**Background**

Machine builders clamp, eject and shift small workpieces over short distances. They need a small pneumatic cylinder that moves a load both ways under air and drops into the brackets, forks and pins they already stock. We are a small-parts shop that turns, forms and moulds. We have no foundry, and assembly is by hand at a bench. Customers replace a worn cylinder whole.

**Goals**

- Push at least 150 N and pull at least 130 N at the rod with 6 bar.
- Travel 10 mm, never less and at most 1 mm more, from 1 to 10 bar.
- Hold 15 bar in a proof test.
- Last 5 million double strokes, at up to 60 a minute.
- Weigh no more than 220 g with nuts and air fittings.
- Cost no more than 10 dollars to make, fittings included, at 20,000 a year.

**Constraints**

- Mounting follows ISO 6432. Each end carries an M22 x 1.5 thread for brackets 3 to 6 mm thick.
- The rear end must also swing on an 8 mm pin in a fork 16 mm wide, with 12 mm clear ahead of the pin's centre.
- The rod ends in an M8 thread 20 mm long. Retracted, this thread starts 24 mm ahead of the front mounting face and 105 mm ahead of the pin's centre.
- Air fittings have G 1/8 threads and take 6 mm tube. Each of the machine's two air lines runs on to the next cylinder.
- Fittings may stand out on one side only. Across that direction, everything stays within 40 mm.
- Customers strap reed switches to the body to sense the stroke.
- The air around it is at -10 to 60 °C, with dust and coolant mist.

# The design

**Force sets the bore, pull sets the rod**

At 6 bar a 16 mm bore pushes with 0.6 x 201 mm² = 121 N, which is too little. A 20 mm bore gives 0.6 x 314 = 188 N. A 25 mm bore gives 294 N, nearly twice the need, and adds weight. I take 20 mm.

The rod covers part of the front area. With an 8 mm rod, ground to 7.96 mm, the pull is 0.6 x (314 - 50) = 159 N. A 10 mm rod would leave 141 N, or 127 N if the seals take a tenth, which misses the target.

The worst working load is 314 N at 10 bar, and 471 N at the 15 bar proof. Every joint between piston, rod, caps and barrel has to carry that.

**Seventy-six millimetres for everything**

The pin's centre lies 105 - 24 = 81 mm behind the front mounting face. I put it 5 mm behind the rear mounting face, so the body is 76 mm long: two 15 mm collars, two 8 mm spigots, a 19.7 mm piston and 10.3 mm of stroke. Adjustable air cushions would need more length at both ends, so rubber bumpers and metal rims on the piston stop it.

**Closing the tube with the ports in line**

Both ports must face the same side. Threaded caps would stop wherever their threads tighten, and need extra work to line up. Tie rods would line up, but add rods and nuts to buy and fit. Since nobody repairs this cylinder, I roll the barrel's ends into grooves in the caps: the caps are turned into line first, then fixed.

The barrel is 304 stainless tube, 20 x 22 mm. It resists coolant, is ductile enough to roll and hardly disturbs a reed switch. Hoop stress at proof is 1.5 x 20 / (2 x 1) = 15 MPa, so the 1 mm wall is there for the rolling, which thins the lip to 0.6 mm. The groove is 0.9 mm deep, and its sloping wall takes 471 N on about 53 mm², or 9 MPa. A shoulder stops each cap inward. An O-ring seals 1.7 mm inboard of the groove's slope.

**One profile for two caps**

The caps hold about 25 cm³ together: about 68 g in aluminium, about 200 g in steel. The mass limit decides for 6061-T6, anodised against coolant.

Casting is out without a foundry. A round 27 mm bar would need a flat milled for each port. A flat wide enough for the fitting's 15 mm corners would leave only 5 mm of wall outside the 12.5 mm air passage, nothing to spare for a 5 mm stud. An extruded profile, half round and half square, brings the flat with it and leaves 6.25 mm. Both caps are sawn from it, turned from both ends, then drilled and tapped.

The rear cap also gets flats 15.9 mm apart and a reamed 8 mm eye. Its pocket gives the piston nut room and carries air past it.

**Guiding and sealing the rod**

An oil-filled bronze bush, 8 x 12 x 12 mm and bought, is pressed into the nose. Its seat is 12.01 mm against 12.03 mm outside. The bore of 8.01 mm gives the rod 0.05 mm of play. In front of it sits one moulded NBR seal with a pressure lip inside and a wiper lip outside, so dust and air need only one groove.

The rod is 303 stainless, which turns and threads well. It is ground, and polished to Ra 0.2 for the rubber. Its 6 mm flats stay 2.5 mm outside the nose when retracted, so they never reach the seal.

**A piston that opens in the middle**

A reed switch needs a magnet, and a rigid magnet ring with an 11 mm bore cannot pass over a 19.4 mm piston made in one piece. Two identical aluminium halves close round it, and one turned part serves both ends. The magnet lies under a split PA6 wear ring of 19.8 mm, which keeps the aluminium off the barrel.

One O-ring could seal both directions, but its squeeze drags at any pressure, and the cylinder must move at 1 bar. Two NBR U-cups, one facing each chamber, press harder only as pressure rises.

An M6 nut with locking adhesive clamps the halves against the rod's shoulder. At 2.5 N m it pulls 2.5 / (0.2 x 0.006) = 2.1 kN, well above 471 N. The shoulder's 15.6 mm² then sees 134 MPa, or 164 MPa with the proof load on top, against a yield of about 275 MPa for 6061-T6. Chamfers in both halves squeeze a small O-ring onto the stem.

The bumpers are moulded NBR. Channels between their pads let air reach the whole piston face at the start of a stroke.

Rubber alone would let the travel spread too far. With 10 mm between unloaded bumpers, I estimate that part of a lot would fall up to 0.25 mm short at 1 bar, and run up to 0.1 mm past the upper limit at 10 bar: a spread of 1.35 mm where 1 mm is allowed. So each half has a rim round its bumper, which lands on the cap once the pads have given 0.15 mm, and the stroke is 0.3 mm longer. At rest under 10 bar the rim takes at most 314 N on 45 mm², or 7 MPa, and bends the 1.1 mm web behind it with about 71 MPa. The piston lands harder for it, and that sum leaves out the blow and the seal groove's sharp corner. That the web lasts 5 million landings isn't shown: its fatigue has to be worked out before release. When the pressure behind the piston is vented, the rubber lifts the rim off again and air gets past.

**Passing the air on**

Bought push-in tees fit the G 1/8 ports. One mouth takes the line and the other feeds the next cylinder. Fittings on opposite flanks would break the 40 mm width, so both ports look out of the open side. The M8 lock nut, piston nut, O-rings and magnet are also bought. The 29 mm mounting nut is cold formed and zinc plated.

**Order of assembly**

1. Press the bush into the front cap from behind. Fit the rod seal and the cap's O-ring.
2. Push the greased rod in from the nose, stem first under a cone. The M8 thread and flats then never pass the seal or bush.
3. Fit seal and bumper to each piston half. Stack front half, O-ring, magnet, wear ring and rear half on the stem, and tighten the nut while holding the rod's flats.
4. Slide the straight barrel over the piston, then insert the rear cap with its O-ring.
5. Line up the ports and roll both ends.
6. Test, then add nuts and tees.

**Check against the brief**

- Push and pull: to be tested. They are 188 and 159 N before friction, 170 and 143 N if seals take a tenth.
- Travel: to be tested. It is 10.3 mm between unloaded bumpers and 10.6 mm when the rims land. I estimate that the parts' lengths scatter it by 0.35 mm either way, and that the rubber gives 0.1 mm in all at 1 bar. That makes at least 10.3 + 0.1 - 0.35 = 10.05 mm at 1 bar and at most 10.6 + 0.35 = 10.95 mm at 10 bar, with only 0.05 mm to spare at each limit. The length tolerances must first be set and summed.
- Proof at 15 bar: to be tested. The barrel's stress is low; I estimate that the rolled joint opens at about 2 kN. The bought tees are rated for 10 bar, so this test comes before they are fitted.
- Life and stroke rate: to be tested, above all where the rims land metal on metal.
- Mass: met, 190 g against 220 g: caps 68, barrel 23, rod 35, nuts 25, tees 22, the rest 17.
- Cost: not costed; parts and labour have yet to be added up against 10 dollars. The shared profile, identical piston halves, rolled joints and bought bush serve it.
- Mounting threads and brackets: met. With a 6 mm bracket the 7 mm nut ends 13 mm along the 17.5 mm nose. It still clamps a 3 mm one, as the thread starts at 2.3 mm. At the tail the flats leave about half the thread's circumference.
- Pin and fork: met, with an 8 mm eye, 15.9 mm width for the 16 mm fork and 13 mm clear for the 12 mm asked.
- Rod end: met, M8 x 20 mm, at 24 and 105 mm.
- Air connections: met, G 1/8 and 6 mm tube.
- Width: met by the cylinder and its fittings, 34.3 mm across the tees at their widest swivel and 33 mm across the mounting nut. Missed by the tubes: the tees are drawn 8 and 13° off crosswise, so tubes run beyond 40 mm. This stays open: it takes tees with other outlets, or the buyer's answer on whether tubes count.
- Reed switch: to be tested.
- Temperature and coolant: to be tested. By 60 °C the bush loses about 0.003 of its 0.02 mm nominal interference.

Some weak spots remain. The last cylinder on a line needs a plug in each spare tee mouth. Turned along the axis, either tee reaches 8.5 mm past the nearer mounting face and can hit a wide bracket; the buyer must be asked which brackets are used. The rod seal's back is open where the wiper passes through the mouth; whether pressure squeezes rubber out there needs a sum. The wear ring rests on two narrow ledges: 10 N across the extended rod's tip puts about 13 N on 22 mm², or 0.6 MPa, so heavy side loads need their own guide.

design.py (build123d, millimetres) builds the pieces and their assembly, and ends with product, the parts list, where each made piece names the folder of its shop programs. Its other words: bodies: what moves as one, the first standing still; joins: how the copies of a body hold; joints: a tree, each at 0 in the pose drawn; holds_by: the pair that keeps a setting, or hand, or load; stops: copies that meet at the end of a range; order: each copy with the way it comes from, and how far; show: about six seconds of the product at work; stands: false if it is held, hung or bolted down; mounted: what a wall, door or bench holds; set: formed after fitting; comes_out: pulls right out; part_of: the larger machine; yearly: how many are made in a year; spec: the ratings, loads, sizes and flows of such a product; turn: leaves its place by turning; tolerances: datums, sizes and fits that matter, by piece.

FILE: design.py
"""Double-acting round-body air cylinder to ISO 6432, 20 mm bore and 10 mm stroke, with two push-in tees."""
from math import cos, pi, radians, sin, tan

from build123d import *

BORE, STROKE, ROD_D = 20, 10.3, 8  # stroke between unloaded bumpers
RATED_BAR = 10
BODY_L = 76  # between the two mounting faces
ROD_OUT = 8.5
FIT = 0.04  # play of a close fit, off the shaft
BREAK = 0.3  # small chamfers
CREST_UNDER = 0.05  # ISO 965 class 6g: male threads are drawn at nominal size; crests and plain lands are turned this much under it

# Caps: z = 0 is the mounting face, the threaded boss points to +z and the port to +y
CAP_D, CAP_BACK, CAP_CORNER, COLLAR_L = 27, 12.5, 2, 15
BOSS_D, BOSS_PITCH, BOSS_PLAIN, BOSS_CHAMFER = 22, 1.5, 2.3, 1.2  # ISO 6432 mounting thread M22 x 1.5
NOSE_L, TAIL_L = 17.5, 19
EYE_D, EYE_W, EYE_Z, EYE_CHAMFER, FLAT_Z = 8, 15.9, 5, 0.5, -8  # ISO 6432 pivot eye, 8 H9 by 16 d13
STEP_D, STEP_L = 22.4, 0.7  # shoulder for the barrel's end
SPIGOT_D, SPIGOT_L, LEAD_L, LEAD_H = BORE - FIT, 8, 0.8, 0.35
CAP_RING, CAP_GROOVE_D, CAP_GROOVE_AT, CAP_GROOVE_W = (17, 1.5), 17.6, 4.5, 2  # O-ring, bore x cord
PORT_D, PORT_PITCH, PORT_CORE, PORT_Z = 9.728, 0.907, 8.8, -8  # ISO 228 G1/8
PORT_THREAD_L, PORT_DEPTH, PORT_SINK = 10, 11.5, 10  # tapped right through into the pocket
POCKET_D, POCKET_L = 12.5, 20.5  # air passage round the rod, and room for the piston nut
SPIGOT_Z = -COLLAR_L - SPIGOT_L
DRILL_POINT = tan(radians(90 - 118 / 2))  # height of a drill's cone over its radius

# Rod guide and seal in the nose
BUSH_D, BUSH_L, BUSH_Z, BUSH_TIGHT = 12, 12, -1, 0.03  # ISO 2795 8 x 12 x 12, r7 outside
BUSH_SEAT = BUSH_D + 0.01  # H7 once anodised
BUSH_BORE = ROD_D + 0.01  # H7, as the mandrel that presses it in leaves it
THROAT_D, MOUTH_D = 8.6, 10.5
GLAND_D, GLAND_Z, GLAND_W = 13, 12.5, 3.5

# Barrel: each end is rolled down a cone into the cap's groove; places count from the collar
BARREL_D, BARREL_L = 22, BODY_L - 2 * (COLLAR_L + STEP_L)
ENTRY_D, ENTRY_L = 21, 1.4  # 20 degree lead-in of the straight tube, wider than the piston's lips and the caps' O-rings
CRIMP_D, CRIMP_FOOT, CRIMP_TOP = 18.2, 1.9, 2.8  # the groove's floor and its sloping wall
ROLLED_D, ROLLED_END = 19.4, 1.4  # the roller thins the wall and spreads it up to the shoulder: the tube keeps its length and volume
BEAD_D, BEAD_AT, BEAD_END = 22.6, 3.1, 3.5

# Piston half: z = 0 is the face that meets the other half
PISTON_D, STEM_D = 19.4, 6  # reamed H7 for the rod's stem
MAGNET_D, MAGNET_BORE, MAGNET_T, MAGNET_PLAY = 16, 11, 3, 0.2
BAND_BORE, BAND_W, BAND_PLAY, BAND_FLOAT, BAND_SPLIT = 17, 4.5, 0.2, 0.3, 1.5  # wear ring
CUP_BORE, CUP_Z, CUP_GROOVE_W = 14, 3.3, 3
BUMPER_BORE, BUMPER_Z, BUMPER_WEB, HUB_D, HALF_L = 10.5, 7.4, 1.1, 12, 9.3
STEM_RING, STEM_VEE = (6, 1), 1  # O-ring, bore x cord, squeezed onto the stem by the chamfers of both halves
SEAT_D, SEAT_L, LEDGE_L = MAGNET_BORE - MAGNET_PLAY, (MAGNET_T + MAGNET_PLAY) / 2, (BAND_W + BAND_FLOAT) / 2
PISTON_L = BODY_L + 2 * SPIGOT_Z - STROKE  # over both bumpers
BUMPER_D, PAD_BORE, PADS, CHANNEL_W = 17, 13.5, 4, 3
BUMPER_GIVE = 0.15  # then the rim round the bumper lands on the cap
RIM_BORE, RIM_Z = BUMPER_D + 0.2, PISTON_L / 2 - BUMPER_GIVE
LIP_SQUEEZE, LIP_T, LIP_NOSE, SEAL_WEB, HEEL_GAP = 0.3, 0.9, 0.4, 1.2, 0.15
CUP_H, ROD_SEAL_H, WIPER_L = 2.6, 3.1, 1.3

# Rod: z = 0 is the shoulder that the piston is clamped against
ROD_STANDS, ROD_THREAD_L, ROD_PITCH, TIP_CHAMFER = 24, 20, 1.25, 0.9  # ISO 6432 rod end M8; 24 from the mounting face
NECK_D, NECK_L, ROD_FLATS = 7.8, 4, 6
STEM_L, STEM_THREAD_L, STEM_PITCH, STEM_CHAMFER = 26, 10, 1, 0.7  # M6
PISTON_HOME = -BODY_L - SPIGOT_Z + PISTON_L / 2  # the piston's middle, retracted
ROD_THREAD_Z = ROD_STANDS - PISTON_HOME - HALF_L
NECK_Z, ROD_TIP_Z = ROD_THREAD_Z - NECK_L, ROD_THREAD_Z + ROD_THREAD_L

# Nuts: across flats, thickness
MOUNT_NUT, ROD_NUT, NUT_SINK = (29, 7), (13, 4), 0.3
MOUNT_NUT_CORNERS, MOUNT_NUT_BEVEL = 33, 15  # across its blunt corners; degrees
MOUNT_NUT_TURN, ROD_NUT_TURN = 23, 43
PISTON_NUT = (10, 5.2)  # ISO 4032, set with locking adhesive; 2.5 N m clamps the piston with 2 kN

# Push-in branch tees for 6 mm tube: each of the machine's two air lines comes in at one mouth and runs on from the other
# The stud's z = 0 is the port's face, the body's origin is the middle of its run
TEE_D, TEE_ARM, TUBE_D, TEE_TURNS = 10.5, 16.5, 6, (8, 13)
RELEASE_D, RELEASE_T, RELEASE_NECK, RELEASE_GAP, SLEEVE_RIM = 10, 1.2, 7.8, 1, 0.7
TEE_H, TEE_BORE, TUBE_DEPTH = 13, 4, 13
STUD_HEX, STUD_HEX_H, STUD_L, SWIVEL_D, SWIVEL_L = 13, 3.5, 5, 7, 5
PORT_RING, STUD_GROOVE_D, STUD_GROOVE_H = (10, 1), 12.4, 0.8  # O-ring, bore x cord

AXIS_H = TEE_ARM * cos(radians(max(TEE_TURNS))) + RELEASE_D / 2 * sin(radians(max(TEE_TURNS)))
ON_BASE = (Align.CENTER, Align.CENTER, Align.MIN)
PORT_FACE = Plane((0, CAP_BACK, PORT_Z), x_dir=(0, 0, 1), z_dir=(0, 1, 0))


def half_section(*points):
    """The face to revolve about z, from (diameter, z) corners."""
    with BuildSketch(Plane.XZ) as sketch:
        Polygon(*[(d / 2, z) for d, z in points], align=None)
    return sketch.sketch


def cap_profile():
    """The extruded section of both caps: half round, with a square back for the port."""
    with BuildSketch() as profile:
        Rectangle(CAP_D, CAP_BACK, align=(Align.CENTER, Align.MIN))
        fillet(profile.vertices().group_by(Axis.Y)[-1], CAP_CORNER)
        with BuildLine():
            arc = CenterArc((0, 0), CAP_D / 2, 180, 180)
            Line(arc @ 1, arc @ 0)
        make_face()
    return profile.sketch


def cap(boss_l):
    """What both caps share: collar, threaded boss, spigot and port."""
    groove_end = CAP_GROOVE_AT + CAP_GROOVE_W
    spigot = [(0, 0), (STEP_D, 0), (STEP_D, STEP_L), (CRIMP_D, STEP_L), (CRIMP_D, CRIMP_FOOT), (SPIGOT_D, CRIMP_TOP),
              (SPIGOT_D, CAP_GROOVE_AT), (CAP_GROOVE_D, CAP_GROOVE_AT), (CAP_GROOVE_D, groove_end), (SPIGOT_D, groove_end),
              (SPIGOT_D, SPIGOT_L - LEAD_L), (SPIGOT_D - 2 * LEAD_H, SPIGOT_L), (0, SPIGOT_L)]
    with BuildPart() as part:
        extrude(cap_profile(), COLLAR_L, dir=(0, 0, -1))
        Cylinder(BOSS_D / 2, boss_l, align=ON_BASE)
        chamfer(part.edges().sort_by(Axis.Z)[-1], BOSS_CHAMFER)
        revolve(half_section(*[(d, -COLLAR_L - s) for d, s in spigot]), Axis.Z)
        port = half_section((0, 0), (PORT_SINK, 0), (PORT_D, (PORT_D - PORT_SINK) / 2), (PORT_D, -PORT_THREAD_L),
                            (PORT_CORE, -PORT_THREAD_L), (PORT_CORE, -PORT_DEPTH), (0, -PORT_DEPTH - PORT_CORE / 2 * DRILL_POINT))
        revolve(PORT_FACE.location * port, Axis(PORT_FACE.origin, PORT_FACE.z_dir), mode=Mode.SUBTRACT)
    return part.part


def make_front_cap():
    seat_end, gland_end = BUSH_Z + BUSH_L, GLAND_Z + GLAND_W
    with BuildPart() as part:
        add(cap(NOSE_L))
        revolve(half_section((0, SPIGOT_Z), (POCKET_D, SPIGOT_Z), (POCKET_D, BUSH_Z - LEAD_L), (BUSH_SEAT, BUSH_Z),
                             (BUSH_SEAT, seat_end), (THROAT_D, seat_end), (THROAT_D, GLAND_Z), (GLAND_D, GLAND_Z),
                             (GLAND_D, gland_end), (MOUTH_D, gland_end), (MOUTH_D, NOSE_L - BREAK),
                             (MOUTH_D + 2 * BREAK, NOSE_L), (0, NOSE_L)), Axis.Z, mode=Mode.SUBTRACT)
    return part.part


def make_rear_cap():
    with BuildPart() as part:
        add(cap(TAIL_L))
        with Locations(-Plane.XY.offset(SPIGOT_Z)):
            Hole(POCKET_D / 2, POCKET_L)
        sides = [Plane((s * EYE_W / 2, 0, 0), x_dir=(0, 0, 1), z_dir=(s, 0, 0)) for s in (1, -1)]
        with Locations(*sides):
            with Locations((FLAT_Z, 0)):
                Box(TAIL_L - FLAT_Z, 2 * CAP_D, CAP_D, align=(Align.MIN, Align.CENTER, Align.MIN), mode=Mode.SUBTRACT)
            with Locations((EYE_Z, 0)):
                CounterSinkHole(EYE_D / 2, EYE_D / 2 + EYE_CHAMFER, EYE_W, 90)
    return part.part


def make_barrel():
    collar = BARREL_L / 2 + STEP_L
    with BuildPart() as part:
        with BuildSketch(Plane.XZ) as section:
            Polygon(*[(d / 2, collar - s) for d, s in [
                (BORE, collar), (BARREL_D, collar), (BARREL_D, BEAD_END), (BEAD_D, BEAD_AT), (ROLLED_D, ROLLED_END),
                (ROLLED_D, STEP_L), (CRIMP_D, STEP_L), (CRIMP_D, CRIMP_FOOT), (BORE, CRIMP_TOP)]], align=None)
            fillet(section.vertices().sort_by(Axis.X)[-1], BREAK)
            mirror(about=Plane.XZ)
        revolve(axis=Axis.Z)
    return part.part


def make_rod():
    seat_d, seat_z = STEM_D - CREST_UNDER, STEM_THREAD_L - STEM_L
    with BuildPart() as part:
        revolve(half_section((0, -STEM_L), (STEM_D - 2 * STEM_CHAMFER, -STEM_L), (STEM_D, STEM_CHAMFER - STEM_L), (STEM_D, seat_z),
                             (seat_d, seat_z + BREAK), (seat_d, 0), (ROD_D - FIT, 0), (ROD_D - FIT, NECK_Z - BREAK),
                             (NECK_D, NECK_Z), (NECK_D, ROD_THREAD_Z - BREAK), (ROD_D, ROD_THREAD_Z), (ROD_D, ROD_TIP_Z - TIP_CHAMFER),
                             (ROD_D - 2 * TIP_CHAMFER, ROD_TIP_Z), (0, ROD_TIP_Z)), Axis.Z)
        with Locations((0, 0, NECK_Z)), PolarLocations(ROD_FLATS / 2, 2):
            Box(ROD_D, ROD_D, NECK_L, align=(Align.MIN, Align.CENTER, Align.MIN), mode=Mode.SUBTRACT)
    return part.part


def make_piston_half():
    cup_end, web_end = CUP_Z + CUP_GROOVE_W, BUMPER_Z + BUMPER_WEB
    with BuildPart() as part:
        revolve(half_section((STEM_D + 2 * STEM_VEE, 0), (SEAT_D - 2 * BREAK, 0), (SEAT_D, BREAK), (SEAT_D, SEAT_L), (BAND_BORE, SEAT_L),
                             (BAND_BORE, LEDGE_L), (PISTON_D, LEDGE_L), (PISTON_D, CUP_Z), (CUP_BORE, CUP_Z), (CUP_BORE, cup_end),
                             (PISTON_D, cup_end), (PISTON_D, RIM_Z - BREAK), (PISTON_D - 2 * BREAK, RIM_Z), (RIM_BORE, RIM_Z),
                             (RIM_BORE, BUMPER_Z), (BUMPER_BORE, BUMPER_Z),
                             (BUMPER_BORE, web_end), (HUB_D, web_end), (HUB_D, HALF_L - BREAK), (HUB_D - 2 * BREAK, HALF_L),
                             (STEM_D + 2 * BREAK, HALF_L), (STEM_D, HALF_L - BREAK), (STEM_D, STEM_VEE)), Axis.Z)
    return part.part


def lips(inner, outer, height):
    """Corners of a U-cup between two diameters, from its outer heel on z = 0 over both lips to its inner heel."""
    out_edge, in_edge, middle = outer + 2 * LIP_SQUEEZE, inner - 2 * LIP_SQUEEZE, (inner + outer) / 2
    return [(outer - 2 * HEEL_GAP, 0), (out_edge, height - LIP_NOSE), (out_edge - LIP_NOSE / 2, height),
            (out_edge - 2 * LIP_T, height), (middle + LIP_T / 2, SEAL_WEB), (middle - LIP_T / 2, SEAL_WEB),
            (in_edge + 2 * LIP_T, height), (in_edge + LIP_NOSE / 2, height), (in_edge, height - LIP_NOSE), (inner + 2 * HEEL_GAP, 0)]


def make_piston_seal():
    with BuildPart() as part:
        revolve(half_section(*lips(CUP_BORE, BORE, CUP_H)), Axis.Z)
    return part.part


def make_rod_seal():
    edge = ROD_D - 2 * LIP_SQUEEZE  # the wiper stays on the rod while pressure rocks the seal in its groove
    wiper = [(edge, -WIPER_L), (edge + 2 * LIP_T, -WIPER_L), (MOUTH_D - 2 * HEEL_GAP, 0)]
    with BuildPart() as part:
        revolve(half_section(*lips(ROD_D, GLAND_D, ROD_SEAL_H), *wiper), Axis.Z)
    return part.part


def make_bumper():
    """A web that sits in the piston's groove, and pads with channels that let the air reach the whole piston."""
    with BuildPart() as part:
        with BuildSketch():
            Circle(BUMPER_D / 2)
            Circle(BUMPER_BORE / 2, mode=Mode.SUBTRACT)
        extrude(amount=BUMPER_WEB)
        with BuildSketch():
            Circle(BUMPER_D / 2)
            Circle(PAD_BORE / 2, mode=Mode.SUBTRACT)
            with PolarLocations(BUMPER_D / 2, PADS):
                Rectangle(BUMPER_D / 2, CHANNEL_W, mode=Mode.SUBTRACT)
        extrude(amount=PISTON_L / 2 - BUMPER_Z)
    return part.part


def make_wear_ring():
    with BuildPart() as part:
        with BuildSketch():
            Circle((BORE - BAND_PLAY) / 2)
            Circle(BAND_BORE / 2, mode=Mode.SUBTRACT)
            Rectangle(BORE, BAND_SPLIT, align=(Align.MIN, Align.CENTER), mode=Mode.SUBTRACT)
        extrude(amount=BAND_W / 2, both=True)
    return part.part


def make_rod_bush():
    with BuildPart() as part:
        Cylinder((BUSH_D + BUSH_TIGHT) / 2, BUSH_L, align=ON_BASE)
        Hole(BUSH_BORE / 2)
        chamfer(part.edges().filter_by(GeomType.CIRCLE), BREAK)
    return part.part


def nut(thread, flats, height, corners=None, bevel=30):
    """A hexagon nut with its corners chamfered and its bore countersunk."""
    face, corner, mouth = flats - BREAK, corners or flats / cos(radians(30)) + BREAK, thread + 2 * NUT_SINK
    drop = (corner - face) / 2 * tan(radians(bevel))
    with BuildPart() as part:
        with BuildSketch():
            RegularPolygon(flats / 2, 6, major_radius=False)
        extrude(amount=height)
        revolve(half_section((mouth, 0), (face, 0), (corner, drop), (corner, height - drop), (face, height), (mouth, height),
                             (thread, height - NUT_SINK), (thread, NUT_SINK)), Axis.Z, mode=Mode.INTERSECT)
    return part.part


def make_mounting_nut():
    return nut(BOSS_D, *MOUNT_NUT, MOUNT_NUT_CORNERS, MOUNT_NUT_BEVEL)


def make_rod_nut():
    return nut(ROD_D, *ROD_NUT)


def make_piston_nut():
    return nut(STEM_D, *PISTON_NUT)


def make_magnet():
    with BuildPart() as part:
        Cylinder(MAGNET_D / 2, MAGNET_T)
        Hole(MAGNET_BORE / 2)
    return part.part


def o_ring(bore, cord):
    with BuildPart() as part:
        Torus((bore + cord) / 2, cord / 2)
    return part.part


def make_tee_stud():
    with BuildPart() as part:
        with BuildSketch():
            RegularPolygon(STUD_HEX / 2, 6, major_radius=False)
        extrude(amount=STUD_HEX_H)
        Cylinder(STUD_GROOVE_D / 2, STUD_GROOVE_H, align=ON_BASE, mode=Mode.SUBTRACT)
        with Locations((0, 0, -STUD_L)):
            Cylinder(PORT_D / 2, STUD_L + STUD_HEX_H, align=ON_BASE)
        Cylinder(SWIVEL_D / 2, STUD_HEX_H + SWIVEL_L, align=ON_BASE)
        Hole(TEE_BORE / 2)
    return part.part


def make_tee_body():
    """The run lies along z, with a release collar at each mouth; the branch points to -y."""
    neck_z = TEE_ARM - RELEASE_T
    rim_z = neck_z - RELEASE_GAP
    branch = Plane((0, STUD_HEX_H - TEE_H, 0), z_dir=(0, 1, 0))
    with BuildPart() as part:
        revolve(half_section((0, 0), (TEE_D, 0), (TEE_D, rim_z - SLEEVE_RIM), (TEE_D - BREAK, rim_z - SLEEVE_RIM),
                             (TEE_D - BREAK, rim_z - BREAK), (TEE_D - 3 * BREAK, rim_z), (RELEASE_NECK, rim_z), (RELEASE_NECK, neck_z),
                             (RELEASE_D, neck_z), (RELEASE_D, TEE_ARM), (0, TEE_ARM)), Axis.Z)
        fillet(part.edges().sort_by(Axis.Z)[-1], BREAK)
        with Locations((0, 0, TEE_ARM)):
            CounterBoreHole(TEE_BORE / 2, TUBE_D / 2, TUBE_DEPTH)
        mirror(about=Plane.XY)
        with BuildSketch(branch):
            Circle(RELEASE_D / 2)
        extrude(amount=TEE_H - STUD_HEX_H - TUBE_D / 2)
        with Locations(branch.rotated((180, 0, 0))):
            CounterBoreHole(TEE_BORE / 2, SWIVEL_D / 2, SWIVEL_L, TEE_H - STUD_HEX_H)
    return part.part


def on_axis(x, way=1, turn=0):
    """A place on the cylinder's axis, x from the front mounting face; the piece's z points along the rod, or against it."""
    return Pos(x, 0, AXIS_H) * Rot(0, 90 * way, 0) * Rot(0, 0, turn)


PISTON_X = PISTON_HOME + ROD_OUT
PORT_XS = (PORT_Z, -BODY_L - PORT_Z)
TEE_PLACES = [Pos(x, CAP_BACK + TEE_H, AXIS_H) * Rot(Y=turn) for x, turn in zip(PORT_XS, TEE_TURNS)]

if __name__ == "__main__":
    caps = [on_axis(0), on_axis(-BODY_L, -1)]
    halves = [on_axis(PISTON_X), on_axis(PISTON_X, -1)]
    ports = [place * PORT_FACE.location for place in caps]
    half, cup, bumper, stud, tee = make_piston_half(), make_piston_seal(), make_bumper(), make_tee_stud(), make_tee_body()
    assembly = Compound(children=[
        caps[0] * make_front_cap(),  # Front cap-1
        caps[1] * make_rear_cap(),  # Rear cap-1
        on_axis(-BODY_L / 2) * make_barrel(),  # Barrel-1
        *[place * Pos(Z=-COLLAR_L - CAP_GROOVE_AT - CAP_GROOVE_W / 2) * o_ring(*CAP_RING) for place in caps],  # Cap O-ring
        on_axis(BUSH_Z) * make_rod_bush(),  # Rod bush-1
        on_axis(GLAND_Z + GLAND_W, -1) * make_rod_seal(),  # Rod seal-1
        on_axis(PISTON_X + HALF_L) * make_rod(),  # Rod-1
        *[place * half for place in halves],  # Piston half
        *[place * Pos(Z=CUP_Z) * cup for place in halves],  # Piston seal
        *[place * Pos(Z=BUMPER_Z) * bumper for place in halves],  # Bumper
        on_axis(PISTON_X) * o_ring(*STEM_RING),  # Piston O-ring-1
        on_axis(PISTON_X) * make_magnet(),  # Magnet-1
        on_axis(PISTON_X, turn=180) * make_wear_ring(),  # Wear ring-1
        on_axis(PISTON_X - HALF_L, -1) * make_piston_nut(),  # Piston nut-1
        on_axis(BOSS_PLAIN, turn=MOUNT_NUT_TURN) * make_mounting_nut(),  # Mounting nut-1
        on_axis(ROD_STANDS + ROD_OUT, turn=ROD_NUT_TURN) * make_rod_nut(),  # Rod nut-1
        *[place * Pos(Z=STUD_GROOVE_H / 2) * o_ring(*PORT_RING) for place in ports],  # Port O-ring
        *[place * stud for place in ports],  # Tee stud
        *[place * tee for place in TEE_PLACES],  # Tee body
    ])


def thread(male, d, pitch, start, end):
    return {"male": male, "d": d, "pitch": pitch, "from": start, "to": end}


def put(*copies, way=(1, 0, 0), travel=30):
    return {"put": list(copies), "from": way, "travel": travel}


def mouth(tee_place, way):
    """A point just inside a tee's upper (1) or lower (-1) mouth."""
    return [round(v, 1) for v in (tee_place * Pos(Z=way * (TEE_ARM - RELEASE_T))).position]


BEHIND, PORT_SIDE = (-1, 0, 0), (0, 1, 0)
ROD_AXIS = {"at": [0, 0, AXIS_H], "axis": [1, 0, 0]}
PORT_THREAD = thread(False, PORT_D, PORT_PITCH, [0, CAP_BACK, PORT_Z], [0, CAP_BACK - PORT_THREAD_L, PORT_Z])
TEE = "push-in swivel branch tee G1/8 for 6 mm tube, 10 bar"

product = {
    "name": "Round-body air cylinder 20 x 10",
    "yearly": 20000,

    "pieces": {
        "Front cap": {"folder": "front_cap", "material": "aluminium 6061-T6", "finish": "anodised aluminium",
                      "threads": [thread(True, BOSS_D, BOSS_PITCH, [0, 0, BOSS_PLAIN], [0, 0, NOSE_L]), PORT_THREAD]},
        "Rear cap": {"folder": "rear_cap", "material": "aluminium 6061-T6", "finish": "anodised aluminium",
                     "threads": [thread(True, BOSS_D, BOSS_PITCH, [0, 0, BOSS_PLAIN], [0, 0, TAIL_L]), PORT_THREAD]},
        "Barrel": {"folder": "barrel", "material": "stainless steel 304", "finish": "stainless steel", "set": True},
        "Rod": {"folder": "rod", "material": "stainless steel 303", "finish": "stainless steel",
                "threads": [thread(True, ROD_D, ROD_PITCH, [0, 0, ROD_THREAD_Z], [0, 0, ROD_TIP_Z]),
                            thread(True, STEM_D, STEM_PITCH, [0, 0, -STEM_L], [0, 0, STEM_THREAD_L - STEM_L])]},
        "Piston half": {"folder": "piston_half", "material": "aluminium 6061-T6", "finish": "aluminium"},
        "Rod seal": {"folder": "rod_seal", "material": "rubber NBR", "finish": "black rubber"},  # 80 Shore A
        "Piston seal": {"folder": "piston_seal", "material": "rubber NBR", "finish": "black rubber"},  # 80 Shore A
        "Bumper": {"folder": "bumper", "material": "rubber NBR", "finish": "black rubber"},  # 90 Shore A: gives 0.15 before the piston's rim lands
        "Wear ring": {"folder": "wear_ring", "material": "PA6", "finish": "white plastic"},
        "Mounting nut": {"folder": "mounting_nut", "material": "cold-heading steel C10C", "finish": "zinc steel",
                         "threads": [thread(False, BOSS_D, BOSS_PITCH, [0, 0, 0], [0, 0, MOUNT_NUT[1]])]},
        "Rod bush": {"bought": f"oil-filled sintered bronze bush ISO 2795 {ROD_D} x {BUSH_D} x {BUSH_L}", "material": "sintered bronze",
                     "finish": "bronze", "grams": 5},
        "Rod nut": {"bought": "ISO4035 M8", "finish": "zinc steel"},
        "Piston nut": {"bought": "ISO4032 M6", "finish": "zinc steel"},
        "Cap O-ring": {"bought": "ORING {}x{}".format(*CAP_RING), "material": "rubber NBR"},
        "Piston O-ring": {"bought": "ORING {}x{}".format(*STEM_RING), "material": "rubber NBR"},
        "Port O-ring": {"bought": "ORING {}x{}".format(*PORT_RING), "material": "rubber NBR"},
        "Magnet": {"bought": f"ring magnet {MAGNET_D} x {MAGNET_BORE} x {MAGNET_T}, bonded ferrite", "material": "ferrite",
                   "finish": "dark grey plastic", "grams": 1.2},
        "Tee stud": {"bought": TEE, "material": "brass", "finish": "nickel", "grams": 7,
                     "threads": [thread(True, PORT_D, PORT_PITCH, [0, 0, 0], [0, 0, -STUD_L])]},
        "Tee body": {"bought": TEE, "material": "PA6-GF30", "finish": "black plastic", "grams": 4},
    },
    "tolerances": {
        "Rod": {"features": [{"at": [(ROD_D - FIT) / 2, 0, NECK_Z / 2], "size": "h6", "ra": 0.2}]},  # polished for the rubber seal
        "Front cap": {"features": [{"at": [BUSH_SEAT / 2, 0, BUSH_Z + BUSH_L / 2], "size": [-0.01, 0.008]}]},  # the bush's seat: 12 H7 once anodised
    },
    "bodies": {
        "barrel": ["Front cap-1", "Barrel-1", "Rear cap-1"],
        "rod": ["Rod-1", "Piston nut-1", "Piston O-ring-1", "Magnet-1", "Wear ring-1",
                *[f"{name}-{n}" for name in ("Piston half", "Piston seal", "Bumper") for n in (1, 2)]],
        "mounting nut": ["Mounting nut-1"],
        "rod nut": ["Rod nut-1"],
        "front tee": ["Tee body-1"],
        "rear tee": ["Tee body-2"],
    },
    "joins": [["Barrel-1", "Front cap-1", "crimp"], ["Barrel-1", "Rear cap-1", "crimp"], ["Rod bush-1", "Front cap-1", "press"],
              ["Piston nut-1", "Rod-1", "glue"]],
    "joints": [{"name": "stroke", "type": "turn-slide", "on": "barrel", "moves": "rod", **ROD_AXIS,
                "range": {"slide": [-ROD_OUT, STROKE - ROD_OUT], "turn": [-180, 180]}, "holds_by": "load"},
               {"name": "mount", "type": "screw", "on": "barrel", "moves": "mounting nut", **ROD_AXIS, "pitch": BOSS_PITCH,
                "range": [0, 360 * (NOSE_L - BOSS_PLAIN) / BOSS_PITCH], "comes_out": True},
               {"name": "lock", "type": "screw", "on": "rod", "moves": "rod nut", **ROD_AXIS, "pitch": ROD_PITCH,
                "range": [0, 360 * ROD_THREAD_L / ROD_PITCH], "comes_out": True},
               *[{"name": f"{end} swivel", "type": "hinge", "on": "barrel", "moves": f"{end} tee", "at": [x, CAP_BACK, AXIS_H],
                  "axis": PORT_SIDE, "holds_by": [f"Tee stud-{n}", f"Tee body-{n}"]}
                 for n, end, x in zip((1, 2), ("front", "rear"), PORT_XS)]],
    "stops": [{"joint": "stroke.slide", "at": STROKE - ROD_OUT, "between": ["Bumper-1", "Front cap-1"]},
              {"joint": "stroke.slide", "at": -ROD_OUT, "between": ["Bumper-2", "Rear cap-1"]}],
    "order": [
        put("Front cap-1"), put("Rod bush-1", way=BEHIND, travel=40), put("Rod seal-1"), put("Cap O-ring-1", way=BEHIND),
        put("Rod-1", travel=75),  # greased, stem first under a cone as thick as the rod: the M8 end and the flats never meet seal or bush
        {"group": "front half", "steps": [put("Piston half-1"), put("Piston seal-1"), put("Bumper-1")]},
        {"group": "rear half", "steps": [put("Piston half-2"), put("Piston seal-2", way=BEHIND), put("Bumper-2", way=BEHIND)]},
        # The O-ring slips over the stem's thread unsqueezed; the nut squeezes it, against a spanner on the rod's flats
        *[put(copy, way=BEHIND) for copy in ("@front half", "Piston O-ring-1", "Magnet-1", "Wear ring-1", "@rear half", "Piston nut-1")],
        put("Barrel-1", way=BEHIND, travel=50),  # greased and still straight: its lead-in closes the piston's lips and the O-ring
        {"group": "rear end", "steps": [put("Rear cap-1"), put("Cap O-ring-2")]},
        put("@rear end", way=BEHIND),  # then both ends of the barrel are rolled
        put("Mounting nut-1", travel=55), put("Rod nut-1"),
        *[{"group": f"fitting {n}", "steps": [put(f"Tee stud-{n}", f"Tee body-{n}"), put(f"Port O-ring-{n}", way=(0, -1, 0))]} for n in (1, 2)],
        put("@fitting 1", way=PORT_SIDE), put("@fitting 2", way=PORT_SIDE),
    ],
    "show": [{"move": {"stroke.slide": to}, "seconds": 1} for to in (-ROD_OUT, STROKE - ROD_OUT) * 3],
    "stands": False,
    "mounted": ["Front cap-1"],  # by the nose and its nut; the tail's thread or its eye serves as well
    "part_of": "pneumatic machine",
    "spec": {
        "size": [ROD_STANDS + ROD_OUT + ROD_THREAD_L + BODY_L + TAIL_L, None, None],
        "grams": 190,
        "mates": [["Front cap-1", "M22x1.5"], ["Rear cap-1", "M22x1.5"], ["Front cap-1", "G1/8"], ["Rear cap-1", "G1/8"], ["Rod-1", "M8"]],
        "loads": [{"in": "Barrel-1", "bar": RATED_BAR}, {"joint": "stroke.slide", "newtons": round(RATED_BAR / 10 * pi * BORE**2 / 4)}],
        # Each line runs through its tee to the machine's next cylinder, and the branch fills and vents one chamber
        "flows": [{"of": "air", "bar": RATED_BAR, "in": mouth(place, 1), "out": out, "bore": 2}
                  for place, chamber in zip(TEE_PLACES, (SPIGOT_Z, -BODY_L - SPIGOT_Z))
                  for out in (mouth(place, -1), [chamber, 0, AXIS_H + POCKET_D / 2 - 1])],
    },
}
